We sell guitar effects pedals to shops and touring players, and our range lacks a small distortion pedal.
Players fix ten or so pedals side by side on a carrying board, so floor space and weight sell.

1. Volume is 10,000 a year. Factory cost, assembled and tested, should be 28 euros or less.
2. It takes no more than 125 x 75 mm of floor and 60 mm of height, with controls and sockets included.
3. It weighs 350 g or less.
4. The foot switch takes a stamp of 500 N without lasting damage to the pedal.
5. At least 25 mm stays clear between the foot switch and the nearest hand control.
6. Gain, tone and level are set by hand over at least 270 degrees each, and can be read from standing height.
7. With the effect off, the guitar passes straight through, even with no supply. If the supply fails in mid-song, one press brings the guitar back. A lamp shows when the effect is on.
8. Input, output and a remote foot switch use standard 6.35 mm plugs, up to 20 mm across the grip. The remote switch lifts the output by about 6 dB.
9. Supply is the usual 9 V DC adapter: 5.5 x 2.1 mm plug up to 12 mm across, centre negative. Many pedals share one adapter, so it draws 20 mA at most.
10. It picks up no hum or radio, and passes EN 55032 and EN 55035.
11. The underside takes hook-and-loop tape, with nothing standing proud.
12. It lives on dry indoor stages and in bags. It gets scuffed, and its leads get trodden on.
13. A repairer can open it and take out the electronics with ordinary hand tools.

We assemble, solder and test in our own workshop. Around us we have suppliers for sheet metal, plastics, machining, circuit boards, printing, castings, rubber, cable sets, plating and painting, and the usual electronics distributors.

The designer's answer:

**What the stamp and the adapter ask**

Two needs shape the pedal most. A 500 N stamp lands on one small button, and the load must reach the floor without passing through solder joints. The adapter's plug is centre negative, so its sleeve is at plus 9 V while the case has to be ground to act as a screen. The power socket must therefore be insulated from the case.

The 20 mA limit points to an analogue circuit: a dual op-amp, clipping diodes and one lamp. I budget 0.12 W, which is 13 mA at 9 V. Apart from the lamp, these parts and the board's tracks aren't in the model yet.

**A switch that works without power**

A relay with a light push button would feel softer. A plain relay coil of about 140 mW takes 16 mA at 9 V, and with the circuit's 13 mA that breaks the limit. A latching relay saves the current, but it stays where it is when the supply fails, and a press then does nothing.

I take a mechanical two-pole latching stomp switch. One press restores the guitar with or without power. Its case is 12 x 13.4 mm, and the remote jack lies only 1.2 mm beyond it, so a larger three-pole case in this place would run into it. The lamp has no pole of its own; a transistor drives it from the second pole.

**Where four sockets go**

All four sockets on the far end would keep the sides free. Side by side they need 18.2 + 18.2 + 15 + 14 = 65 mm. A case at the 75 mm limit has only 59 mm between its screw bosses.

So the sockets go on the long sides. Input and output face each other at the same station, with 1.5 mm between their tails, and this fixes the case width at 60 mm. Staggering them would allow a narrower case but use up more of its length. The width is already inside the limit, so I keep them opposite.

The remote jack sits 41.3 mm from the output, which leaves 21 mm between two 20 mm grips. The power socket is 23.3 mm from the input, which leaves 7 mm between the largest plugs.

**Knobs at one end, foot at the other**

A potentiometer cannot stand over a jack: board top at 12.1 mm, plus 15.6 for the jack and 8.5 for the can, makes 36.2 mm, and the ceiling is at 30.2. So the controls follow one another along the case: potentiometers, jacks, switch, remote jack. That gives 111 mm.

Each knob sweeps a 10 mm radius. Three in a row across the case, with 2.4 mm between sweeps, would need about 65 mm of top, and the widest case allowed has about 63. A triangle fits. The shafts are 22.4 mm apart at the closest, so two pointers that meet nose to nose clear by 2.4 mm. From the switch cap to the nearest knob's sweep is 34 mm. The lamp stands on a spacer between the two jacks.

The switch cap is 11.2 mm high. Fully pressed, a cap of 7.2 mm would end 0.9 mm below the knob tops, and a flat sole that covers both ends would touch the knobs. This one ends 4 - 0.9 = 3.1 mm above them.

**One board, four loose wires**

Wiring potentiometers, switch, jacks and lamp by hand takes 21 wires per pedal. At 28 euros I don't want to pay for that labour, so all of them are soldered to one 1.6 mm glass-epoxy board.

Only the remote jack and the power socket have leads, two each, with plugs on the board's underside where they can be reached with the lid off. The remote lead only turns on a transistor, so it carries direct current and needs no screen. The board stops at the remote jack, and a corner notch clears the power socket.

**A case that bears a foot**

I treat the top as a plate of 27 mm radius, supported at its edge, with 500 N spread by the switch's 17 mm washer. At 3.6 mm thick the stress is 3 x 500 / (2π x 3.6²) x (1.33 ln(27/8.5) + 1) = 47 MPa. The switch hole roughly doubles that, to 95 MPa. Die-cast aluminium A380 yields at about 160. At 2 mm the plate alone would see 150 MPa, and the hole edge would yield.

- **Folded mild steel:** a 2 mm box sees the same 150 MPa, about 300 at the hole, which is above its yield. It also weighs 0.38 kg empty.
- **Die-cast zinc:** at these walls it weighs about 0.37 kg, again over the limit before any parts go in.
- **Die-cast aluminium:** about 56 cm³ weighs 0.15 kg. At 10,000 a year it carries its tool, and it brings bosses and screening with it.

The top is 3.6 mm only from the jacks to the foot end, and 2 mm over the potentiometers. At 3.6 mm throughout, with faceplate, washer and nut, 6.9 of the potentiometers' 7 mm bushes would be used up.

The step also suits the switch. Its case is 16 mm high on the board and ends at 28.1 mm; a 0.5 mm toothed washer fills the gap to the thick top. The plunger bottoms in its bush, the bush hangs on its nut, and the load runs through top, walls and lid rim to the floor.

**Level jacks in leaning walls**

The casting needs 1.5 degrees of draft, but the jacks lie flat on the board. Across a 13.5 mm seat that lean is 0.35 mm. So each jack gets a spot face outside and a milled flat inside, 2 mm apart. The flat runs down to the rim, and the board slides straight in with 0.05 mm of play at each jack. A hollow nut then screws into the jack from outside, so that a trodden plug pulls on the wall as well as on the solder. The long walls are 2.6 mm elsewhere.

**Lid, faceplate, knobs and pad**

- **Lid:** die-cast like the body, with a lip that centres it with 0.5 mm of play. Four countersunk #6-32 screws sit 0.3 mm below the underside and reach 5.8 mm into the bosses.
- **Coating:** textured powder outside against scuffs. Rims and insides stay bare, so body and lid join as one screen.
- **Faceplate:** 0.76 mm aluminium 5052, pierced and blanked in one stroke and anodised. It covers the holes for the potentiometers' locating tabs and gives the nuts a smooth seat.
- **Knobs:** moulded ABS pointers, 19.1 mm long, pushed on split 6 mm shafts.
- **Pad:** 10 mm foam in an 8.5 mm gap between lid and board. It damps the board and insulates the joints above it.

**Order of assembly**

1. Screw the faceplate to the body and fit the power socket.
2. Solder the controls to the board in a jig with the case's holes and seats, then test.
3. Put the board in from below; fit the nuts of switch and potentiometers, then those of the jacks.
4. Fit the remote jack from inside and push in both plugs.
5. Push on the knobs, stick the pad in the lid, and close it with four screws.

**Check against the brief**

1. Cost: not costed; parts, labour and the tools' share must be priced against the 28 euros before the dies are ordered. The single board, the castings and the one-stroke faceplate serve it.
2. Size: met, 111 x 66.3 x 54.5 mm over sockets and switch cap.
3. Mass: about 0.27 kg (castings 0.15, bought parts 0.09, the rest 0.03), to be weighed.
4. Stamp: to be tested, with the bought switch in place and a flat sole over both ends, and with the pedal on its rubber feet, which load the 2 mm lid instead of its rim. Tape does so too, and the lid's stress must be worked out for both before its die is cut. By calculation the top holds, at 95 MPa against 160 at the switch hole.
5. Foot clearance: met, 34 mm.
6. Controls: 300 degrees, met. Legibility from standing height is to be tested once the faceplate has names and scales, which the model still lacks.
7. Bypass: the mechanical switch can do it without supply, but it isn't shown until the board's tracks are drawn. The lamp is to show the state while there is supply.
8. Plugs: met, with 6.45 mm bores and the gaps above. The boost is estimated at 6 dB; it must be worked out from the finished circuit, then tested.
9. Supply: socket met; 13 mA is to be measured.
10. Hum, radio and both standards: to be tested.
11. Underside: nothing stands proud, met, flat with screws sunk 0.3 mm. The tape's grip on the textured powder is to be tested.
12. Scuffs and trodden leads: to be tested.
13. Repair: met with screwdriver and spanners, but the knobs and every control and jack nut must come off to free the board.

Weak spots:

- The switch's 16 mm height and the potentiometer brackets' 18.1 mm must be confirmed on the bought parts before the die is cut, because the top's step depends on them.
- The step makes the casting's wall uneven; the caster must check it for shrinkage before the die is cut.
- Nothing is sealed against spills.
- Without feet, the pedal can slide on a bare floor, and the player's foot with it. Four stick-on rubber feet, not modelled so far, are to lie in the box for players who don't tape it down; up to 3 mm high, they keep it to 54.5 + 3 = 57.5 mm. This stays open: the buyer must say whether loose feet will do, since fitted ones would stand proud.
- The switch has to be ordered with the 11.2 mm cap, which gives a sideways kick more leverage on the bush than a shorter one. Its maker must state the side load it bears.

design.py (build123d, millimetres) builds the pieces and their assembly, and ends with product, the parts list, where each made piece names the folder of its shop programs. Its other words: bodies: what moves as one, the first standing still; joins: how the copies of a body hold; joints: a tree, each at 0 in the pose drawn; holds_by: the pair that keeps a setting, or hand, or load; stops: copies that meet at the end of a range; cables: drawn only; order: each copy with the way it comes from, and how far; show: about six seconds of the product at work; carries: the load of its use; yearly: how many are made in a year; spec: the ratings, loads, sizes and flows of such a product.

FILE: design.py
"""Guitar distortion pedal: a die-cast box with three pointer knobs, a true-bypass foot switch and a remote boost jack."""
from math import cos, radians, sin, tan

from build123d import *


# Case, standing on its lid as in use
LENGTH, WIDTH, HEIGHT, CORNER = 111, 60, 32.2, 4.5
LID_H, SEAM, TOP_EDGE, LID_EDGE = 4.5, 0.3, 2, 1.5
DRAFT, LID_DRAFT = 1.5, 3
WALL, SIDE_WALL, INNER_CORNER, INNER_EDGE, BOSS_R = 2, 2.6, 1.8, 1, 3.5  # the long walls take knocks on the plugs
SEAT_R, SEAT_H = 2.4, 5.5  # seats under the faceplate screws
BRIDGE_X, BRIDGE_RAMP = -3, 15  # the top is thicker under the foot
LIP_H, LIP_T, LIP_PLAY, LIP_DRAFT = 1.5, 1.5, 0.5, 5  # the play takes the castings' scatter
BADGE, BADGE_AT, BADGE_DEEP = (7.5, 15), (42, -12), 0.5  # shallow recess in the lid
BODY_H, CEILING = HEIGHT - LID_H, HEIGHT - WALL

# Lid screws, #6-32 UNC with an 82 degree flat head
SCREW_GRID = (101.5, 51)
SCREW_D, SCREW_PITCH, SCREW_HEAD, SCREW_CONE, SCREW_SUNK = 3.505, 0.794, 6.9, 82, 0.3
SCREW_L, SCREW_HOLE, SCREW_DRILL, SCREW_THREAD, SCREW_DRILLED = 10, 4.2, 2.7, 7.5, 10
CROSS_L, CROSS_W, CROSS_DEEP = 4.4, 0.9, 2
SINK_D = SCREW_HEAD + 2 * SCREW_SUNK * tan(radians(SCREW_CONE / 2))
SINK_DEEP = (SINK_D - SCREW_HOLE) / 2 / tan(radians(SCREW_CONE / 2))

# Faceplate and its M3 button screws
PLATE_T, PLATE_GRID = 0.76, (97, 46)
PLATE, PLATE_R = (104, 53), 3.5
BUTTON_D, BUTTON_HEAD, BUTTON_H = 3, 5.7, 1.65
BUTTON_L, BUTTON_KEY, BUTTON_HOLE, BUTTON_DRILL, BUTTON_THREAD, BUTTON_DRILLED = 5, 2, 3.4, 2.5, 5.2, 6.2
PANEL = HEIGHT + PLATE_T

# Places of the controls: x, y, and the turn of each potentiometer's legs
POTS = {"Gain": (-41, 0, 90), "Level": (-23.5, -14, -90), "Tone": (-23.5, 14, -90)}
SWITCH_X, JACK_X, REMOTE_X, JACK_Z = 23.3, -3.3, 38, 20.4
LED_X, POWER_X, POWER_Z = -11, 20, 18.5
POT_HOLE, SWITCH_HOLE, LED_HOLE, JACK_HOLE, REMOTE_HOLE, POWER_HOLE = 7.5, 12.5, 3.4, 10.5, 10, 12.3  # with room for the coat
# The board's two jacks lie level, so the drafted walls have square seats for them: a spot face outside, a milled flat inside
SPOT_Y, SPOT_D, FLAT_Y, FLAT_W, FLAT_R, JACK_PLAY = 29.3, 13.5, 27.3, 14, 6, 0.05
FLAT_DEEP, NOSE_DEEP = JACK_Z + FLAT_W / 2 - LID_H, SPOT_Y - FLAT_Y + JACK_PLAY

# Knob: a fin with a pointed nose on a round skirt
KNOB_H, KNOB_TAIL, KNOB_EDGE = 12.2, 9.1, 0.6
SKIRT_D, SKIRT_H, SKIRT_CONE = 14.5, 3.3, 32
NOSE = [(0, -6.8, -10), (3, -5.6, -8.4), (6, -4, -7.1), (9, -2.1, -5.8), (11, -0.8, -4.6), (KNOB_H, 0, -3)]  # z, x of the cheek's start, x of the ridge
KNOB_FIN, KNOB_BORE, KNOB_WALL = 8.4, 9, 1.5
NOSE_CORE, SKIRT_CORE, INDEX = (1.4, 0.8, 4.5), (12, 2.5), (0.7, 0.3)
KNOB_SEAT = [(SKIRT_CORE[1], 6.8), (3.2, 6), (KNOB_BORE, 5.9)]  # z, diameter: a lead-in, then up to 0.1 tight on the split 6 mm shaft

# Circuit board and the foam pad under it
BOARD, BOARD_X, BOARD_R, BOARD_T, NOTCH = (74, 52), -7, 2, 1.6, (21, 16)  # the notch clears the power socket
PIN_L = 3  # below the board's top
FOAM, FOAM_X, FOAM_R, FOAM_T = (46, 46), -19, 3, 10  # drawn free; the lid squeezes it 1.5 against the board

# Two JST PH side-entry connectors on the board's underside take the leads of the power socket and the remote jack
HEADER, HEADER_BACK, HEADER_PITCH, HEADER_PIN = (5.9, 7.6, 4.8), 1.35, 2, (0.5, 3.4)
PLUG, PLUG_OUT, PLUG_GRIP, WIRE_D = (4.7, 6.85, 3.6), 2, 0.46, 1.2
HEADERS = {"Power": (12, -6, 0), "Remote": (20, -20, -90)}  # x, y, turn
PLUG_END = HEADER[1] - HEADER_BACK + PLUG_OUT

# Potentiometer, 16 mm, upright on a snap-in bracket and shouldered legs, M7 x 0.75 bush, 6 mm shaft with 18 splines
POT_D, POT_DEEP, POT_BUSH, POT_BUSH_L, POT_REACH, POT_PITCH, POT_TURN = 16.5, 8.5, 7, 7, 12.5, 5, 300
POT_LEG, POT_LUG, POT_STRIP = (2, 1), (3, 1.8), 0.5  # widths above the board and in it, and thickness
POT_TAB, POT_TAB_X, TAB_HOLE = (0.9, 2.4, 1.5), 7.8, 3  # keeps it from turning; the faceplate covers the hole
SHAFT_D, SHAFT_L, SPLINES, SPLINE_L, SPLINE_DEEP, SPLIT, FINE_PITCH = 6, 15, 18, 7, 0.3, 1, 0.75
POT_NUT, POT_WASHER = (POT_BUSH, FINE_PITCH, 10, 2), (7.2, 11.5, 0.5)
KNOB_Z = CEILING + SHAFT_L - KNOB_BORE

# Foot switch, two poles, with the plan and pins of the E-Switch FS5700DP, M12 x 0.75 bush
CAP_D, CAP_H, CAP_TOP, STEM_D = 10, 11.2, 54.5, 8  # fully pressed, the cap still stands above the knobs
SWITCH_CASE, SWITCH_PINS, SWITCH_BUSH, SWITCH_BUSH_L, STROKE = (12, 13.4, 16), (5, 4), 12, 11, 3
SWITCH_NUT, SWITCH_WASHER, FINGER = (SWITCH_BUSH, FINE_PITCH, 14, 2), (12.2, 17, 0.8), (3, 6)
SWITCH_LOCK, SWITCH_COVER = (12.2, 15, 0.5), 1

# Jacks for 6.35 mm (1/4 in) plugs, threads 3/8-32 UNEF
JACK_BORE, JACK_THREAD, JACK_PITCH = 6.45, 9.525, 0.794
FERRULE_AF, FERRULE_H, FERRULE_RIM, JACK_WASHER = 11, 2.6, 0.7, (9.7, 12.7, 0.5)
FERRULE_L, JACK_NOSE, JACK_CASE, JACK_TAIL, JACK_AXIS = 7, (12.5, 3), (18.2, 15.6, 20.6), (8.7, 2.9), 8.3
JACK_ROWS, JACK_LEAVES, LEAF_W, LEAF_T, LEAF_UP = 16.2, (9.6, 22.3), 3, 0.4, 2.8  # sleeve and tip, from the spot face
NECK_OUT, NECK_TIP, REMOTE_NUT = 4.2, 8.4, (JACK_THREAD, JACK_PITCH, 12.7, 2.4)
REMOTE_CASE, NECK_FLANGE, NECK_KEY, REMOTE_TAGS, TAG, REMOTE_LOCK = (15, 15, 26), (13.5, 1), (12, 2), 8, (2, 0.5, 5), (9.7, 13.5, 0.5)
REMOTE_SEAT = SIDE_WALL + REMOTE_LOCK[2]
REMOTE_FRONT = REMOTE_SEAT + NECK_FLANGE[1]

# Insulated panel socket for a 5.5 x 2.1 mm barrel plug, M12 x 1, and the 3 mm lamp on its spacer
POWER_FLANGE, POWER_NECK, POWER_FLATS, POWER_L, POWER_MOUTH, POWER_PIN, POWER_DEEP = (13.8, 2), 12, 11, 14, 6.3, 2, 10
POWER_NUT, POWER_EYE, POWER_TAG, POWER_TAGS = (POWER_NECK, 1, 14, 2), (1.2, 2.9), (2.2, 0.4, 4.5), [(0, 0), (0, -4), (0, 4)]  # centre pin, sleeve, unused switch
LED_D, LED_H, LED_FLANGE, LED_PITCH, SPACER_D, SPACER_L = 3, 5.2, (3.8, 1), 2.54, 5, 16.5

# Jacks and switch sit flat on the board; the switch's case stops against the thick top and so sets the board's height
BOARD_TOP = JACK_Z - JACK_AXIS
SWITCH_TOP = BOARD_TOP + SWITCH_CASE[2]
BRIDGE_H = CEILING - SWITCH_TOP - SWITCH_LOCK[2]

UP, DOWN = (Align.CENTER, Align.CENTER, Align.MIN), (Align.CENTER, Align.CENTER, Align.MAX)


def grid(dx, dy, nx=2, ny=2):
    return [(p.position.X, p.position.Y) for p in GridLocations(dx, dy, nx, ny).local_locations]


def on_wall(x, side, z):
    """A socket's place on the outside of a long wall, square to its draft: z points out, y up."""
    lean = radians(DRAFT)
    y = WIDTH / 2 - (z - LID_H) * tan(lean)
    return Plane((x, side * y, z), x_dir=(-side, 0, 0), z_dir=(0, side * cos(lean), sin(lean))).location


def spots(place, points):
    return [tuple((place * Pos(*p)).position)[:2] for p in points]


def holes(d, place, points):
    return [(d, spot) for spot in spots(place, points)]


SCREWS, BUTTONS = grid(*SCREW_GRID), grid(*PLATE_GRID)
TOP_HOLES = {POT_HOLE: [p[:2] for p in POTS.values()], SWITCH_HOLE: [(SWITCH_X, 0)], LED_HOLE: [(LED_X, 0)]}
SIDE_HOLES = [(-1, JACK_X, JACK_Z, JACK_HOLE), (-1, REMOTE_X, JACK_Z, REMOTE_HOLE),
              (1, JACK_X, JACK_Z, JACK_HOLE), (1, POWER_X, POWER_Z, POWER_HOLE)]
POT_AT = {name: Pos(x, y, CEILING) * Rot(Z=turn) for name, (x, y, turn) in POTS.items()}
JACK_AT = {name: Plane((JACK_X, side * SPOT_Y, JACK_Z), x_dir=(-side, 0, 0), z_dir=(0, side, 0)).location for name, side in (("Output", -1), ("Input", 1))}
REMOTE_AT, POWER_AT = on_wall(REMOTE_X, -1, JACK_Z), on_wall(POWER_X, 1, POWER_Z) * Rot(Z=90)
TAB_HOLES = [spots(at, [(POT_TAB_X, 0)])[0] for at in POT_AT.values()]
SWITCH_AT, LED_AT = Pos(SWITCH_X, 0, BOARD_TOP), Pos(LED_X, 0, BOARD_TOP)
HEADER_AT = {name: Pos(x, y, BOARD_TOP - BOARD_T) * Rot(Z=turn) * Rot(Y=180) for name, (x, y, turn) in HEADERS.items()}
POT_LEGS, POT_LUGS = [(k * POT_PITCH, -POT_REACH) for k in (-1, 0, 1)], grid(POT_D + POT_STRIP, 0, 2, 1)
JACK_LEGS = [(s * JACK_ROWS / 2, -JACK_AXIS, -deep) for deep in JACK_LEAVES for s in (-1, 1)]
SWITCH_LEGS, LED_LEGS, HEADER_LEGS = grid(*SWITCH_PINS, 2, 3), grid(LED_PITCH, 0, 2, 1), grid(HEADER_PITCH, 0, 2, 1)
# Plated holes of the board, for each part that is soldered through it: diameter and place
PINS = {**{name: holes(1.4, at, POT_LEGS) + holes(2.1, at, POT_LUGS) for name, at in POT_AT.items()},
        **{name: holes(1.5, at, JACK_LEGS) for name, at in JACK_AT.items()},
        **{name: holes(0.9, at, HEADER_LEGS) for name, at in HEADER_AT.items()},
        "Switch": holes(1.2, SWITCH_AT, SWITCH_LEGS), "Lamp": holes(0.9, LED_AT, LED_LEGS)}


def room(high, angle, inset=0, screws=SCREW_GRID, boss=BOSS_R, edge=INNER_EDGE):
    """The inside of the case between four screw bosses, less an inset, narrowing from z = 0."""
    with BuildPart() as block:
        with BuildSketch() as plan:
            Rectangle(LENGTH - 2 * (WALL + inset), WIDTH - 2 * (SIDE_WALL + inset))
            with GridLocations(LENGTH, WIDTH, 2, 2):
                RectangleRounded(LENGTH - screws[0] + 2 * (boss + inset), WIDTH - screws[1] + 2 * (boss + inset), boss, mode=Mode.SUBTRACT)
            fillet([v for axis in (Axis.X, Axis.Y) for k in (0, -1) for v in plan.vertices().group_by(axis)[k]], INNER_CORNER)
        extrude(amount=high)
        draft(block.faces().sort_by(Axis.Z)[1:-1], Plane.XY, angle)
        fillet(block.edges().group_by(Axis.Z)[-1], edge)
    return block.part


def bridge():
    """Stock under the top, from a ramp over the jacks to the end wall; the lower room trims it to its thickness."""
    with BuildPart() as slab:
        with BuildSketch(Plane.XZ), Locations((LENGTH / 2, 0)):
            Trapezoid(LENGTH - 2 * BRIDGE_X, 2 * BRIDGE_H, BRIDGE_RAMP, rotation=180, align=(Align.CENTER, Align.MIN))
        extrude(amount=WIDTH / 2, both=True)
    return slab.part


def make_body_casting():
    with BuildPart() as body:
        with BuildSketch():
            RectangleRounded(LENGTH, WIDTH, CORNER)
        extrude(amount=BODY_H, taper=DRAFT)
        fillet(body.edges().group_by(Axis.Z)[-1], TOP_EDGE)
        chamfer(body.edges().group_by(Axis.Z)[0], SEAM)
        add(room(BODY_H - WALL, DRAFT, screws=PLATE_GRID, boss=SEAT_R) - Pos(Z=BODY_H - WALL) * bridge(), mode=Mode.SUBTRACT)
        add(room(BODY_H - WALL - BRIDGE_H, DRAFT, screws=PLATE_GRID, boss=SEAT_R), mode=Mode.SUBTRACT)
        add(room(BODY_H - WALL - SEAT_H, DRAFT), mode=Mode.SUBTRACT)
    return body.part


def make_body():
    with BuildPart() as body:
        add(make_body_casting())
        for d, places in [*TOP_HOLES.items(), (TAB_HOLE, TAB_HOLES)]:
            with Locations(*[(x, y, BODY_H) for x, y in places]):
                Hole(d / 2, 2 * WALL)
        for side, x, z, d in SIDE_HOLES:
            with Locations(Plane((x, side * WIDTH / 2, z - LID_H), z_dir=(0, side, 0))):
                Hole(d / 2, 2 * SIDE_WALL)
        with Locations(*[Pos(Z=-LID_H) * at for at in JACK_AT.values()]):
            Cylinder(SPOT_D / 2, WALL, align=UP, mode=Mode.SUBTRACT)
        with BuildSketch(), Locations((JACK_X, 0)):
            RectangleRounded(FLAT_W + 2 * FLAT_R, 2 * FLAT_Y, FLAT_R)
        extrude(amount=FLAT_DEEP, mode=Mode.SUBTRACT)
        with Locations(*[(x, y, BODY_H) for x, y in BUTTONS]):
            Hole(BUTTON_D / 2, BUTTON_THREAD)
            Hole(BUTTON_DRILL / 2, BUTTON_DRILLED)
        with Locations(*[Location((x, y, 0), (180, 0, 0)) for x, y in SCREWS]):
            Hole(SCREW_D / 2, SCREW_THREAD)
            Hole(SCREW_DRILL / 2, SCREW_DRILLED)
    return body.part


def make_lid():
    with BuildPart() as lid:
        with BuildSketch(Plane((0, 0, LID_H), z_dir=(0, 0, -1), x_dir=(1, 0, 0))):
            RectangleRounded(LENGTH, WIDTH, CORNER)
        extrude(amount=LID_H, taper=LID_DRAFT)
        fillet(lid.edges().group_by(Axis.Z)[0], LID_EDGE)
        chamfer(lid.edges().group_by(Axis.Z)[-1], SEAM)
        add(Pos(Z=LID_H) * room(LIP_H, LIP_DRAFT, LIP_PLAY, edge=SEAM))
        add(Location((0, 0, LID_H + LIP_H), (180, 0, 0)) * room(LID_H + LIP_H - WALL, LIP_DRAFT, LIP_PLAY + LIP_T), mode=Mode.SUBTRACT)
        with BuildSketch(), Locations(BADGE_AT):
            RectangleRounded(*BADGE, 0.6)
        extrude(amount=BADGE_DEEP, taper=20, mode=Mode.SUBTRACT)
        with Locations(*SCREWS):
            Cone(SINK_D / 2, SCREW_HOLE / 2, SINK_DEEP, align=UP, mode=Mode.SUBTRACT)
            with Locations((0, 0, SINK_DEEP)):
                Cone(SCREW_HOLE / 2, SCREW_HOLE / 2 + (LID_H - SINK_DEEP) * tan(radians(LIP_DRAFT)), LID_H - SINK_DEEP, align=UP, mode=Mode.SUBTRACT)
    return lid.part


def make_faceplate():
    with BuildPart() as plate:
        with BuildSketch():
            RectangleRounded(*PLATE, PLATE_R)
            for d, places in [*TOP_HOLES.items(), (BUTTON_HOLE, BUTTONS)]:
                with Locations(*places):
                    Circle(d / 2, mode=Mode.SUBTRACT)
        extrude(amount=PLATE_T)
    return plate.part


def splines(d):
    """Section of the 18-tooth knurled 6 mm control shaft."""
    return [Vector(d / 2 - k % 2 * SPLINE_DEEP, 0).rotate(Axis.Z, k * 180 / SPLINES) for k in range(2 * SPLINES)]


def make_knob():
    wide = KNOB_FIN / 2 + 0.2
    with BuildPart() as nose:
        for z, cheek, ridge in NOSE:
            with BuildSketch(Plane.XY.offset(z)):
                with BuildLine():
                    pull = (cheek + (ridge - cheek) * 4 / 3, 0)
                    Bezier((cheek, wide), pull, pull, (cheek, -wide))
                    Polyline((cheek, -wide), (2 * KNOB_TAIL, -wide), (2 * KNOB_TAIL, wide), (cheek, wide))
                make_face()
        loft()
    with BuildPart() as hollow:  # the tail is cored
        with BuildSketch(), Locations(((SHAFT_D / 2 + KNOB_TAIL) / 2, 0)):
            RectangleRounded(KNOB_TAIL - SHAFT_D / 2 - 2 * KNOB_WALL, KNOB_FIN - 2 * KNOB_WALL, 1)
        extrude(amount=KNOB_H - KNOB_WALL)
        draft(hollow.faces().sort_by(Axis.Z)[1:-1], Plane.XY, DRAFT)
        fillet(hollow.edges().group_by(Axis.Z)[-1], KNOB_EDGE)
    with BuildPart() as knob:
        with BuildSketch(), Locations((KNOB_TAIL, 0)):
            RectangleRounded(3 * KNOB_TAIL, KNOB_FIN, 2 * KNOB_EDGE, align=(Align.MAX, Align.CENTER))
        extrude(amount=KNOB_H)
        draft(knob.faces().sort_by(Axis.Z)[1:-1], Plane.XY, DRAFT)
        fillet(knob.edges().group_by(Axis.Z)[-1], KNOB_EDGE)
        add(nose.part, mode=Mode.INTERSECT)
        with BuildSketch(Plane.XZ) as skirt:
            rim = SKIRT_D / 2 - SKIRT_H * tan(radians(DRAFT))
            Polygon((0, 0), (SKIRT_D / 2, 0), (rim, SKIRT_H), (0, SKIRT_H + rim * tan(radians(SKIRT_CONE))), align=None)
            fillet(skirt.vertices().sort_by(Axis.X)[-2], KNOB_EDGE)
        revolve(axis=Axis.Z)
        with BuildSketch(Plane.XZ) as recess:  # the skirt is hollow and clears the bush
            Trapezoid(SKIRT_CORE[0] / 2, SKIRT_CORE[1], 90, 90 - LIP_DRAFT, align=(Align.MIN, Align.MIN))
            fillet(recess.vertices().sort_by(Axis.X)[-2], KNOB_EDGE)
        revolve(axis=Axis.Z, mode=Mode.SUBTRACT)
        for z, d in KNOB_SEAT:
            with BuildSketch(Plane.XY.offset(z)):
                Polygon(*splines(d), align=None)
        loft(ruled=True, mode=Mode.SUBTRACT)
        with Locations((-SHAFT_D / 2 - KNOB_WALL - NOSE_CORE[0], 0)):
            Cone(*NOSE_CORE, align=UP, mode=Mode.SUBTRACT)  # the nose is cored
        add(hollow.part, mode=Mode.SUBTRACT)
        with Locations((0, 0, KNOB_H)):  # index line
            Box(KNOB_TAIL, INDEX[0], 2 * INDEX[1], mode=Mode.SUBTRACT)
    return knob.part


def make_board():
    with BuildPart() as board:
        with BuildSketch() as plan:
            with Locations((BOARD_X, 0)):
                Rectangle(*BOARD)
                with Locations((BOARD[0] / 2, BOARD[1] / 2)):
                    Rectangle(*NOTCH, align=Align.MAX, mode=Mode.SUBTRACT)
            fillet(plan.vertices(), BOARD_R)
            for d, place in sum(PINS.values(), []):
                with Locations(place):
                    Circle(d / 2, mode=Mode.SUBTRACT)
        extrude(amount=BOARD_T)
    return board.part


def make_foam_pad():
    with BuildPart() as pad:
        with BuildSketch():
            RectangleRounded(*FOAM, FOAM_R)
        extrude(amount=FOAM_T)
    return pad.part


# Bought parts

def make_lid_screw():
    r, head = SCREW_D / 2, (SCREW_HEAD - SCREW_D) / 2 / tan(radians(SCREW_CONE / 2))
    with BuildPart() as screw:
        with BuildSketch(Plane.XZ):
            Polygon((0, 0), (0, -SCREW_L), (r - 0.4, -SCREW_L), (r, 0.4 - SCREW_L), (r, -head), (SCREW_HEAD / 2, 0), align=None)
        revolve(axis=Axis.Z)
        with BuildSketch(Plane.XZ, Plane.YZ):
            Polygon((-CROSS_L / 2, 0), (-CROSS_W / 2, -CROSS_DEEP), (CROSS_W / 2, -CROSS_DEEP), (CROSS_L / 2, 0), align=None)
        extrude(amount=CROSS_W / 2, both=True, mode=Mode.SUBTRACT)
    return screw.part


def make_button_screw():
    r, rim = BUTTON_D / 2, BUTTON_HEAD / 2
    with BuildPart() as screw:
        with BuildSketch(Plane.XZ):
            with BuildLine():
                Polyline((1.2, BUTTON_H), (0, BUTTON_H), (0, -BUTTON_L), (r - 0.35, -BUTTON_L), (r, 0.35 - BUTTON_L), (r, 0), (rim, 0), (rim, 0.25))
                RadiusArc((rim, 0.25), (1.2, BUTTON_H), -3.3)
            make_face()
        revolve(axis=Axis.Z)
        with BuildSketch(Plane.XY.offset(BUTTON_H)):
            RegularPolygon(BUTTON_KEY / 2, 6, major_radius=False)
        extrude(amount=-1.1, mode=Mode.SUBTRACT)
    return screw.part


def make_nut(d, pitch, flats, thick):
    r, lead = d / 2, 0.2 * pitch
    with BuildPart() as nut:
        with BuildSketch(Plane.XZ):
            Polygon((r + lead, 0), (0.58 * flats, 0), (0.58 * flats, thick - 0.052 * flats), (0.49 * flats, thick), (r + lead, thick), (r, thick - lead), (r, lead), align=None)
        revolve(axis=Axis.Z)
        with BuildSketch():
            RegularPolygon(flats / 2, 6, major_radius=False)
        extrude(amount=thick, mode=Mode.INTERSECT)
    return nut.part


def make_washer(bore, d, thick):
    with BuildPart() as washer:
        Cylinder(d / 2, thick, align=UP)
        Hole(bore / 2)
    return washer.part


def make_lock_washer(bore, d, thick):
    with BuildPart() as washer:
        add(make_washer(bore, d, thick))
        with PolarLocations(bore / 2, 10):
            Box((d - bore) / 2, bore / 7, 2 * thick, mode=Mode.SUBTRACT)
    return washer.part

def make_pot():
    """It stands on the board on five shoulders. The bracket earths its can, and the bare underside of the top that the can bears on."""
    drop, track = CEILING - BOARD_TOP, -3.3
    with BuildPart() as pot:
        Cylinder(POT_D / 2, POT_DEEP, align=DOWN)
        fillet(pot.edges().sort_by(Axis.Z)[0], 0.8)
        Cylinder(POT_BUSH / 2, POT_BUSH_L, align=UP)
        chamfer(pot.edges().sort_by(Axis.Z)[-1], 0.3)
        with Locations((POT_TAB_X, 0)):
            Box(*POT_TAB, align=UP)
        Box(POT_D + 2 * POT_STRIP, POT_LUG[0], POT_STRIP, align=DOWN)
        with Locations(*POT_LUGS):
            Box(POT_STRIP, POT_LUG[0], drop, align=DOWN)
            Box(POT_STRIP, POT_LUG[1], drop + PIN_L, align=DOWN)  # kinked to snap into the board
        with Locations((0, -POT_REACH / 2, track)):
            Box(2 * POT_PITCH + 3, POT_REACH - 3, 1.4, align=UP)
        for x, y in POT_LEGS:
            with Locations((x, y / 2, track)):
                Box(POT_LEG[0], POT_REACH, POT_STRIP, align=DOWN)
            with Locations((x, y, track)):
                Box(POT_LEG[0], POT_STRIP, drop + track, align=DOWN)
                Box(POT_LEG[1], POT_STRIP, drop + track + PIN_L, align=DOWN)
        with Locations((0, 0, -1.5)):
            Cylinder(SHAFT_D / 2 + 0.06, SHAFT_L, align=UP, mode=Mode.SUBTRACT)
    return pot.part


def make_pot_shaft():
    with BuildPart() as shaft:
        with Locations((0, 0, -1.4)):
            Cylinder(SHAFT_D / 2, SHAFT_L - SPLINE_L + 1.4, align=UP)
        with BuildSketch(Plane.XY.offset(SHAFT_L - SPLINE_L)):
            Polygon(*splines(SHAFT_D), align=None)
        extrude(amount=SPLINE_L)
        with Locations((0, 0, SHAFT_L)):
            Box(2 * SHAFT_D, SPLIT, SPLINE_L, align=DOWN, mode=Mode.SUBTRACT)  # the split springs in the knob
    return shaft.part


def make_switch_case():
    with BuildPart() as case:
        Box(*SWITCH_CASE[:2], SWITCH_CASE[2] - SWITCH_COVER, align=UP)
        fillet(case.edges().filter_by(Axis.Z), 0.8)
        with Locations((0, 0, SWITCH_CASE[2])):
            Hole(FINGER[0] / 2 + 0.05, FINGER[1])
        with Locations(*SWITCH_LEGS):
            Box(0.8, 0.6, PIN_L, align=DOWN)
    return case.part


def make_switch_bush():
    with BuildPart() as bush:
        with Locations((0, 0, SWITCH_CASE[2])):
            Box(*SWITCH_CASE[:2], SWITCH_COVER, align=DOWN)  # the case's metal cover is the shoulder that the nut draws up
            fillet(bush.edges().filter_by(Axis.Z), 0.8)
            Cylinder(SWITCH_BUSH / 2, SWITCH_BUSH_L, align=UP)
            chamfer(bush.edges().sort_by(Axis.Z)[-1], 0.4)
            Hole(STEM_D / 2 + 0.05)
        with Locations((0, 0, SWITCH_CASE[2] + 1)):
            Cylinder(STEM_D / 2 + 0.6, STROKE + 1, align=UP, mode=Mode.SUBTRACT)  # the plunger's collar stops at both ends of this room
    return bush.part


def make_switch_plunger():
    foot, top = SWITCH_CASE[2] + 1 + STROKE, CAP_TOP - BOARD_TOP
    with BuildPart() as plunger:
        with Locations((0, 0, top)):
            Cylinder(CAP_D / 2, CAP_H, align=DOWN)
        fillet(plunger.edges().sort_by(Axis.Z)[-1], 0.8)
        chamfer(plunger.edges().sort_by(Axis.Z)[0], 0.3)
        with Locations((0, 0, foot)):
            Cylinder(STEM_D / 2, top - CAP_H - foot, align=UP)
            Cylinder(STEM_D / 2 + 0.5, 1, align=UP)
            Cylinder(FINGER[0] / 2, FINGER[1], align=DOWN)  # tips the rockers in the case
    return plunger.part


def make_jack_contacts():
    with BuildPart() as contacts:
        with Locations(*[(0, LEAF_UP + LEAF_T / 2, -deep) for deep in JACK_LEAVES]):
            Box(JACK_ROWS + LEAF_T, LEAF_T, LEAF_W)  # formed springs that press on the plug
        with Locations(*[(x, LEAF_UP, z) for x, _, z in JACK_LEGS]):
            Box(LEAF_T, LEAF_UP + JACK_AXIS + PIN_L, 1.2, align=(Align.CENTER, Align.MAX, Align.CENTER))
    return contacts.part


def make_jack():
    """Its nose slides up the milled flat, so that the board goes straight in; the ferrule screws into it from outside and takes up the play."""
    wide, high, long = JACK_CASE
    with BuildPart() as jack:
        with Locations((0, 0, -NOSE_DEEP)):
            Cylinder(JACK_NOSE[0] / 2, JACK_NOSE[1], align=DOWN)
            Cylinder(JACK_TAIL[0] / 2, JACK_NOSE[1] + long + JACK_TAIL[1], align=DOWN)
        with Locations((0, high / 2 - JACK_AXIS, -NOSE_DEEP - JACK_NOSE[1])):
            Box(wide, high, long, align=DOWN)
        Hole(JACK_BORE / 2)
        Hole(JACK_THREAD / 2, FERRULE_L + 0.5)
        with Locations(*[(0, LEAF_UP, -deep) for deep in JACK_LEAVES]):
            Box(JACK_ROWS + LEAF_T, high, LEAF_W, align=(Align.CENTER, Align.MIN, Align.CENTER), mode=Mode.SUBTRACT)
        add(make_jack_contacts(), mode=Mode.SUBTRACT)
    return jack.part


def make_ferrule():
    bore, r, corner, lead = JACK_BORE / 2, JACK_THREAD / 2, 0.58 * FERRULE_AF, JACK_PITCH
    with BuildPart() as ferrule:
        with BuildSketch(Plane.XZ):
            Polygon((bore, -FERRULE_L), (r - lead, -FERRULE_L), (r, lead - FERRULE_L), (r, 0), (corner, 0), (corner, FERRULE_RIM),
                    (bore + 0.25, FERRULE_H), (bore, FERRULE_H), align=None)
        revolve(axis=Axis.Z)
        with BuildSketch():
            RegularPolygon(FERRULE_AF / 2, 6, major_radius=False, rotation=30)
        extrude(amount=FERRULE_L, both=True, mode=Mode.INTERSECT)
    return ferrule.part


def make_remote_jack():
    with BuildPart() as jack:
        with Locations((0, 0, -REMOTE_FRONT)):
            Box(*REMOTE_CASE, align=DOWN)
            chamfer(jack.edges().filter_by(Axis.Z), 4.4)
            chamfer(jack.edges().group_by(Axis.Z)[-1], 0.5)
            Hole(JACK_BORE / 2, REMOTE_CASE[2] - 1)
        add(make_remote_neck(), mode=Mode.SUBTRACT)
        with Locations((0, 0, -REMOTE_FRONT - REMOTE_CASE[2])), GridLocations(0, REMOTE_TAGS, 1, 2):
            Box(*TAG, align=DOWN)
    return jack.part


def make_remote_neck():
    """The sleeve contact. Its flange presses the toothed washer into the bare inside of the wall and earths the case."""
    bore, r, flange, end, step = JACK_BORE / 2, JACK_THREAD / 2, NECK_FLANGE[0] / 2, NECK_OUT, (JACK_THREAD - NECK_TIP) / 2
    with BuildPart() as neck:
        with BuildSketch(Plane.XZ):
            Polygon((bore, -REMOTE_FRONT), (flange, -REMOTE_FRONT), (flange, -REMOTE_SEAT), (r, -REMOTE_SEAT), (r, end - 2 * step),
                    (r - step, end - step), (r - step, end), (bore + 0.25, end), (bore, end - 0.25), align=None)
        revolve(axis=Axis.Z)
        with BuildSketch(Plane.XY.offset(-REMOTE_FRONT)):  # a hexagon keys it in the jack's case
            RegularPolygon(NECK_KEY[0] / 2, 6)
            Circle(bore, mode=Mode.SUBTRACT)
        extrude(amount=-NECK_KEY[1])
    return neck.part


def make_power_socket():
    with BuildPart() as socket:
        Cylinder(POWER_NECK / 2, POWER_L, align=DOWN)
        Box(POWER_NECK, POWER_FLATS, POWER_L, align=DOWN, mode=Mode.INTERSECT)
        Cylinder(POWER_FLANGE[0] / 2, POWER_FLANGE[1], align=UP)
        chamfer(socket.edges().sort_by(Axis.Z)[-1], 0.5)
        with Locations((0, 0, POWER_FLANGE[1])):
            Hole(POWER_MOUTH / 2, POWER_DEEP)
    return socket.part


def make_power_contacts():
    with BuildPart() as contacts:
        with Locations((0, 0, POWER_FLANGE[1] - POWER_DEEP)):
            Cylinder(POWER_PIN / 2, POWER_DEEP - 1, align=UP)
        fillet(contacts.edges().sort_by(Axis.Z)[-1], 0.3 * POWER_PIN)
        with Locations(*[(x, y, -POWER_L) for x, y in POWER_TAGS]):
            Box(*POWER_TAG, align=DOWN)
            with Locations((0, 0, -POWER_EYE[1])):
                Cylinder(POWER_EYE[0] / 2, 2 * POWER_TAG[1], rotation=(90, 0, 0), mode=Mode.SUBTRACT)
    return contacts.part


def make_plug():
    with BuildPart() as plug:
        with Locations((0, PLUG_END - PLUG[1] / 2, HEADER[2] / 2)):
            Box(*PLUG)
        with Locations(*[(x, PLUG_END - PLUG[1], HEADER[2] / 2) for x, _ in HEADER_LEGS]):
            Box(PLUG_GRIP, 2 * HEADER_PIN[1] + 1, PLUG_GRIP, mode=Mode.SUBTRACT)  # crimped contacts grip the header's pins
    return plug.part


def make_header():
    with BuildPart() as header:
        with Locations((0, HEADER[1] / 2 - HEADER_BACK)):
            Box(*HEADER, align=UP)
        with Locations((0, PLUG_END - PLUG[1] / 2, HEADER[2] / 2)):
            Box(*PLUG, mode=Mode.SUBTRACT)
        with Locations(*[(x, PLUG_END - PLUG[1] + HEADER_PIN[1] / 2, HEADER[2] / 2) for x, _ in HEADER_LEGS]):
            Box(*HEADER_PIN, HEADER_PIN[0])
        with Locations(*HEADER_LEGS):
            Box(HEADER_PIN[0], HEADER_PIN[0], PIN_L, align=DOWN)
    return header.part


def make_led():
    with BuildPart() as led:
        with Locations((0, 0, SPACER_L)):
            Cylinder(LED_D / 2, LED_H, align=UP)
            fillet(led.edges().sort_by(Axis.Z)[-1], 0.45 * LED_D)
            Cylinder(LED_FLANGE[0] / 2, LED_FLANGE[1], align=UP)
            with Locations(*LED_LEGS):
                Box(0.5, 0.5, SPACER_L + PIN_L, align=DOWN)
    return led.part


def make_led_spacer():
    with BuildPart() as spacer:
        Cylinder(SPACER_D / 2, SPACER_L, align=UP)
        with Locations(*LED_LEGS):
            Hole(0.45)
    return spacer.part


if __name__ == "__main__":
    knob, pot, shaft, lid_screw, button = make_knob(), make_pot(), make_pot_shaft(), make_lid_screw(), make_button_screw()
    jack, contacts, ferrule, jack_washer = make_jack(), make_jack_contacts(), make_ferrule(), make_washer(*JACK_WASHER)
    pot_nut, pot_washer, header, plug = make_nut(*POT_NUT), make_lock_washer(*POT_WASHER), make_header(), make_plug()
    jacks = JACK_AT.values()
    assembly = Compound(children=[
        Pos(Z=LID_H) * make_body(),  # Body-1
        Pos() * make_lid(),  # Lid-1
        *[Location((x, y, SCREW_SUNK), (180, 0, 0)) * lid_screw for x, y in SCREWS],  # Lid screw
        Pos(Z=HEIGHT) * make_faceplate(),  # Faceplate-1
        *[Pos(x, y, PANEL) * button for x, y in BUTTONS],  # Faceplate screw
        *[Pos(x, y, KNOB_Z) * knob for x, y, _ in POTS.values()],  # Knob
        Pos(Z=BOARD_TOP - BOARD_T) * make_board(),  # Board-1
        Pos(FOAM_X, 0, WALL) * make_foam_pad(),  # Foam pad-1
        POT_AT["Gain"] * pot,  # Gain pot-1
        POT_AT["Level"] * pot,  # Level pot-1
        POT_AT["Tone"] * pot,  # Tone pot-1
        Pos(*POTS["Gain"][:2], CEILING) * shaft,  # Gain shaft-1
        Pos(*POTS["Level"][:2], CEILING) * shaft,  # Level shaft-1
        Pos(*POTS["Tone"][:2], CEILING) * shaft,  # Tone shaft-1
        *[Pos(x, y, PANEL) * pot_washer for x, y, _ in POTS.values()],  # Pot washer
        *[Pos(x, y, PANEL + POT_WASHER[2]) * pot_nut for x, y, _ in POTS.values()],  # Pot nut
        SWITCH_AT * make_switch_case(),  # Foot switch-1
        SWITCH_AT * make_switch_bush(),  # Switch bush-1
        SWITCH_AT * make_switch_plunger(),  # Switch plunger-1
        Pos(SWITCH_X, 0, SWITCH_TOP) * make_lock_washer(*SWITCH_LOCK),  # Switch lock washer-1
        Pos(SWITCH_X, 0, PANEL) * make_washer(*SWITCH_WASHER),  # Switch washer-1
        Pos(SWITCH_X, 0, PANEL + SWITCH_WASHER[2]) * make_nut(*SWITCH_NUT),  # Switch nut-1
        *[at * jack for at in jacks],  # Jack
        *[at * contacts for at in jacks],  # Jack contacts
        *[at * jack_washer for at in jacks],  # Jack washer
        *[at * Pos(Z=JACK_WASHER[2]) * ferrule for at in jacks],  # Jack nut
        REMOTE_AT * make_remote_jack(),  # Remote jack-1
        REMOTE_AT * make_remote_neck(),  # Remote neck-1
        REMOTE_AT * Pos(Z=-REMOTE_SEAT) * make_lock_washer(*REMOTE_LOCK),  # Remote lock washer-1
        REMOTE_AT * Rot(Z=45) * make_nut(*REMOTE_NUT),  # Remote nut-1
        POWER_AT * make_power_socket(),  # Power socket-1
        POWER_AT * make_power_contacts(),  # Power contacts-1
        POWER_AT * Pos(Z=-SIDE_WALL) * Rot(180, 0, 30) * make_nut(*POWER_NUT),  # Power nut-1
        *[at * header for at in HEADER_AT.values()],  # Header
        *[at * plug for at in HEADER_AT.values()],  # Plug
        LED_AT * make_led(),  # LED-1
        LED_AT * make_led_spacer(),  # LED spacer-1
    ])


def bought(name, material, finish, grams, *threads):
    return {"bought": name, "material": material, "finish": finish, "grams": grams, "threads": list(threads)}


def thread(male, d, pitch, start, end):
    return {"male": male, "d": d, "pitch": pitch, "from": [0, 0, start], "to": [0, 0, end]}


def copies(name, count):
    return [f"{name}-{k + 1}" for k in range(count)]


def put(names, way=(0, 0, 1), travel=25):
    return {"put": names, "from": list(way), "travel": travel}


def outward(at):
    return list(Plane(at).z_dir)


def lead(finish, tag, way, bend, heading, header, pin):
    """A wire from a socket's tag, round a slack bend, into one way of its plug."""
    end = HEADER_AT[header] * Pos(HEADER_LEGS[pin][0], PLUG_END, HEADER[2] / 2)
    through = [(tag.position, way), (bend, heading), (end.position, -Plane(end).y_dir)]
    return {"d": WIRE_D, "finish": finish, "through": [["case", list(point), list(along)] for point, along in through]}


TRACKS = {"Gain": "500k log", "Level": "10k log", "Tone": "10k linear"}
POT = {name: f"rotary potentiometer 16 mm, {track}, upright PCB bracket, splined shaft 15, M7" for name, track in TRACKS.items()}
SWITCH = "stomp switch DPDT, latching push button, E-Switch FS5700DP type, case 12 x 13.4, PCB pins, M12, cap 11.2 high"
JACK = "audio jack socket for boards 6.35 mm, mono, inside thread"
REMOTE = "audio jack socket 6.35 mm, mono, panel, short neck"
POWER = "DC barrel socket, panel 5.5 x 2.1, M12, 24 V 1 A"
BELOW = (0, 0, -1)
POWER_EYES = [POWER_AT * Pos(x, y, -POWER_L - POWER_EYE[1]) for x, y in POWER_TAGS]
REMOTE_EYES = [REMOTE_AT * Pos(0, y, 1 - REMOTE_FRONT - REMOTE_CASE[2] - TAG[2]) for y in (-REMOTE_TAGS / 2, REMOTE_TAGS / 2)]

product = {
    "name": "Guitar distortion pedal",
    "yearly": 10000,
    "pieces": {
        # Leather-grained powder, outside only: insides and rims stay bare, so that body and lid make one earthed screen
        "Body": {"folder": "body", "material": "aluminium A380", "finish": "textured black paint"},
        "Lid": {"folder": "lid", "material": "aluminium A380", "finish": "textured black paint"},
        "Faceplate": {"folder": "faceplate", "material": "aluminium 5052-H32", "finish": "aluminium"},
        "Knob": {"folder": "knob", "material": "ABS", "finish": "black plastic"},
        "Board": {"folder": "board", "material": "FR4", "finish": "green plastic"},  # green solder mask
        "Foam pad": {"folder": "foam_pad", "material": "foam", "finish": "dark grey foam"},
        "Lid screw": bought("countersunk cross-head screw #6-32 x 10, with locking patch", "steel", "zinc steel", 0.8, thread(True, SCREW_D, SCREW_PITCH, -2, -SCREW_L)),
        "Faceplate screw": {"bought": "ISO7380 M3x5", "finish": "stainless steel"},  # with a locking patch
        **{f"{name} pot": bought(POT[name], "zinc steel", "zinc steel", 7.5, thread(True, POT_BUSH, FINE_PITCH, 1, POT_BUSH_L)) for name in POTS},
        **{f"{name} shaft": bought(POT[name], "aluminium", "aluminium", 1.1) for name in POTS},
        "Pot washer": bought("toothed lock washer 7.2 x 11.5 x 0.5", "spring steel", "nickel", 0.2),
        "Pot nut": bought("thin panel nut M7x0.75, hexagon 10, 2 thick, brass", "brass", "nickel", 0.8, thread(False, POT_BUSH, FINE_PITCH, 0, POT_NUT[-1])),
        "Foot switch": bought(SWITCH, "pa66", "black plastic", 5),
        "Switch bush": bought(SWITCH, "brass", "nickel", 6, thread(True, SWITCH_BUSH, FINE_PITCH, SWITCH_CASE[2], SWITCH_CASE[2] + SWITCH_BUSH_L)),
        "Switch plunger": bought(SWITCH, "brass", "nickel", 10.7),
        "Switch washer": bought("washer 12.2 x 17 x 0.8", "steel", "nickel", 0.7),
        "Switch lock washer": bought("toothed lock washer 12.2 x 15 x 0.5", "spring steel", "nickel", 0.2),
        "Switch nut": bought("thin panel nut M12x0.75, hexagon 14, 2 thick, brass", "brass", "nickel", 1, thread(False, SWITCH_BUSH, FINE_PITCH, 0, SWITCH_NUT[-1])),
        "Jack": bought(JACK, "pa6, glass-filled", "black plastic", 5, thread(False, JACK_THREAD, JACK_PITCH, -NOSE_DEEP, -FERRULE_L - 0.5)),
        "Jack contacts": bought(JACK, "phosphor bronze, tinned", "tinned", 0.6),
        "Jack washer": bought("washer 9.7 x 12.7 x 0.5", "steel", "chrome", 0.2),
        "Jack nut": bought("ferrule nut for 6.35 mm jack sockets, 3/8-32, hexagon 11", "brass", "chrome", 2.8, thread(True, JACK_THREAD, JACK_PITCH, 0, -FERRULE_L)),
        "Remote jack": bought(REMOTE, "pa6, glass-filled", "black plastic", 4.6),
        "Remote neck": bought(REMOTE, "brass", "nickel", 3.2, thread(True, JACK_THREAD, JACK_PITCH, -REMOTE_SEAT, NECK_OUT - 1)),
        "Remote lock washer": bought("toothed lock washer 9.7 x 13.5 x 0.5", "spring steel", "nickel", 0.2),
        "Remote nut": bought("thin panel nut 3/8-32, hexagon 12.7, 2.4 thick, brass", "brass", "nickel", 1.5, thread(False, JACK_THREAD, JACK_PITCH, 0, REMOTE_NUT[-1])),
        "Power socket": bought(POWER, "pa6, glass-filled", "black plastic", 2, thread(True, *POWER_NUT[:2], -POWER_L, 0)),
        "Power contacts": bought(POWER, "brass, nickel-plated", "nickel", 0.4),
        "Power nut": bought("thin panel nut M12x1, hexagon 14, 2 thick, brass", "brass", "nickel", 1, thread(False, *POWER_NUT[:2], 0, POWER_NUT[-1])),
        "Header": bought("pin header JST S2B-PH-K, 2 ways, 2 mm pitch, side entry, 2 A", "pa66", "white plastic", 0.2),
        "Plug": bought("crimp connector JST PHR-2, 2 ways, 2 mm pitch, 2 A", "pa66", "white plastic", 0.1),
        "LED": bought("red LED lamp 3 mm, 2 V 20 mA, long leads", "epoxy", "red plastic", 0.2),
        "LED spacer": bought("LED spacer 5 x 16.5, two bores", "nylon", "black plastic", 0.3),
    },
    "bodies": {"case": ["Body-1"], "plunger": ["Switch plunger-1"],
               **{f"{name.lower()} knob": [f"Knob-{k + 1}", f"{name} shaft-1"] for k, name in enumerate(POTS)}},
    "joins": [*[[f"Knob-{k + 1}", f"{name} shaft-1", "press"] for k, name in enumerate(POTS)],
              *[[part, "Board-1", "solder"] for part in (*[f"{name} pot-1" for name in POTS], "Foot switch-1", *copies("Jack contacts", 2), *copies("Header", 2), "LED-1")],
              *[[f"Plug-{k}", f"Header-{k}", "press"] for k in (1, 2)],
              ["Foam pad-1", "Lid-1", "glue"]],  # by the sheet's own adhesive back
    # The switch's return spring and latch, and each potentiometer's end stops, are inside the units
    "joints": [{"name": "stomp", "type": "slide", "on": "case", "moves": "plunger", "at": [SWITCH_X, 0, CAP_TOP], "axis": BELOW, "range": [0, STROKE]},
               # A knob is kept by the grease and the wiper's drag between shaft and potentiometer
               *[{"name": name.lower(), "type": "hinge", "on": "case", "moves": f"{name.lower()} knob", "at": [x, y, CEILING], "axis": BELOW,
                  "range": [-POT_TURN / 2, POT_TURN / 2], "holds_by": [f"{name} shaft-1", f"{name} pot-1"]} for name, (x, y, _) in POTS.items()]],
    "stops": [{"joint": "stomp", "at": at, "between": ["Switch plunger-1", "Switch bush-1"]} for at in (0, STROKE)],
    "cables": [*[lead(finish, POWER_EYES[k], BELOW, (POWER_X - 4 * k, 13, 10), BELOW, "Power", k) for k, finish in enumerate(("black plastic", "red plastic"))],
               *[lead(finish, REMOTE_EYES[k], (0, 1, 0), (REMOTE_X + 3 * k, 6, 9), (0, -1, -0.5), "Remote", k) for k, finish in enumerate(("black plastic", "white plastic"))]],

    "order": [
        put(["Body-1"]), put(["Faceplate-1"]), put(copies("Faceplate screw", 4)),
        # Power socket and remote jack come with their leads and plugs; the plug passes through hole and nut
        put(["Power socket-1", "Power contacts-1"], outward(POWER_AT)), put(["Power nut-1"], [-v for v in outward(POWER_AT)], 20),
        # The circuit is soldered in a jig that has the case's holes and seats, and is tested before it goes in
        {"group": "circuit", "steps": [
            put(["Board-1"]), put(copies("Header", 2), BELOW),
            *[put([f"Jack-{k}", f"Jack contacts-{k}"]) for k in (1, 2)],
            *[put([f"{name} pot-1", f"{name} shaft-1"], travel=40) for name in POTS],
            put(["LED spacer-1"], travel=40), put(["LED-1"], travel=40),
            put(["Foot switch-1", "Switch bush-1", "Switch plunger-1"], travel=40), put(["Switch lock washer-1"], travel=40)]},
        put(["@circuit"], BELOW, 60), put(["Switch washer-1"]), put(["Switch nut-1"]), put(copies("Pot washer", 3)), put(copies("Pot nut", 3)),
        *[put([f"{part}-{k + 1}"], outward(at)) for k, at in enumerate(JACK_AT.values()) for part in ("Jack washer", "Jack nut")],
        {"group": "remote", "steps": [put(["Remote jack-1", "Remote neck-1"]), put(["Remote lock washer-1"], outward(REMOTE_AT))]},
        {"put": ["@remote"], "path": [[-8 * v for v in outward(REMOTE_AT)], [0, 0, -40]]},
        put(["Remote nut-1"], outward(REMOTE_AT)),
        *[{"put": [f"Plug-{k + 1}"], "path": [list(6 * Plane(at).y_dir), [0, 0, -20]]} for k, at in enumerate(HEADER_AT.values())],
        put(copies("Knob", 3)),
        {"group": "bottom", "steps": [put(["Lid-1"]), put(["Foam pad-1"])]},
        put(["@bottom"], BELOW), put(copies("Lid screw", 4), BELOW)],
    # The lamp follows the switch's latch, and needs the adapter plugged in
    "show": [{"move": {"stomp": STROKE}, "seconds": 0.8}, {"light": True, "seconds": 0.5}, {"move": {"stomp": 0}, "seconds": 0.5},
             {"move": {"gain": 130}, "seconds": 1.1}, {"move": {"tone": -110}, "seconds": 0.9}, {"move": {"level": 90}, "seconds": 0.8},
             {"move": {"stomp": STROKE}, "seconds": 0.7}, {"light": False, "seconds": 0.4}, {"move": {"stomp": 0}, "seconds": 0.5}],
    "carries": [{"on": ["Switch plunger-1"], "newtons": 500}],
    "spec": {"volts": 9, "watts": 0.12, "size": [LENGTH, None, None]},
}
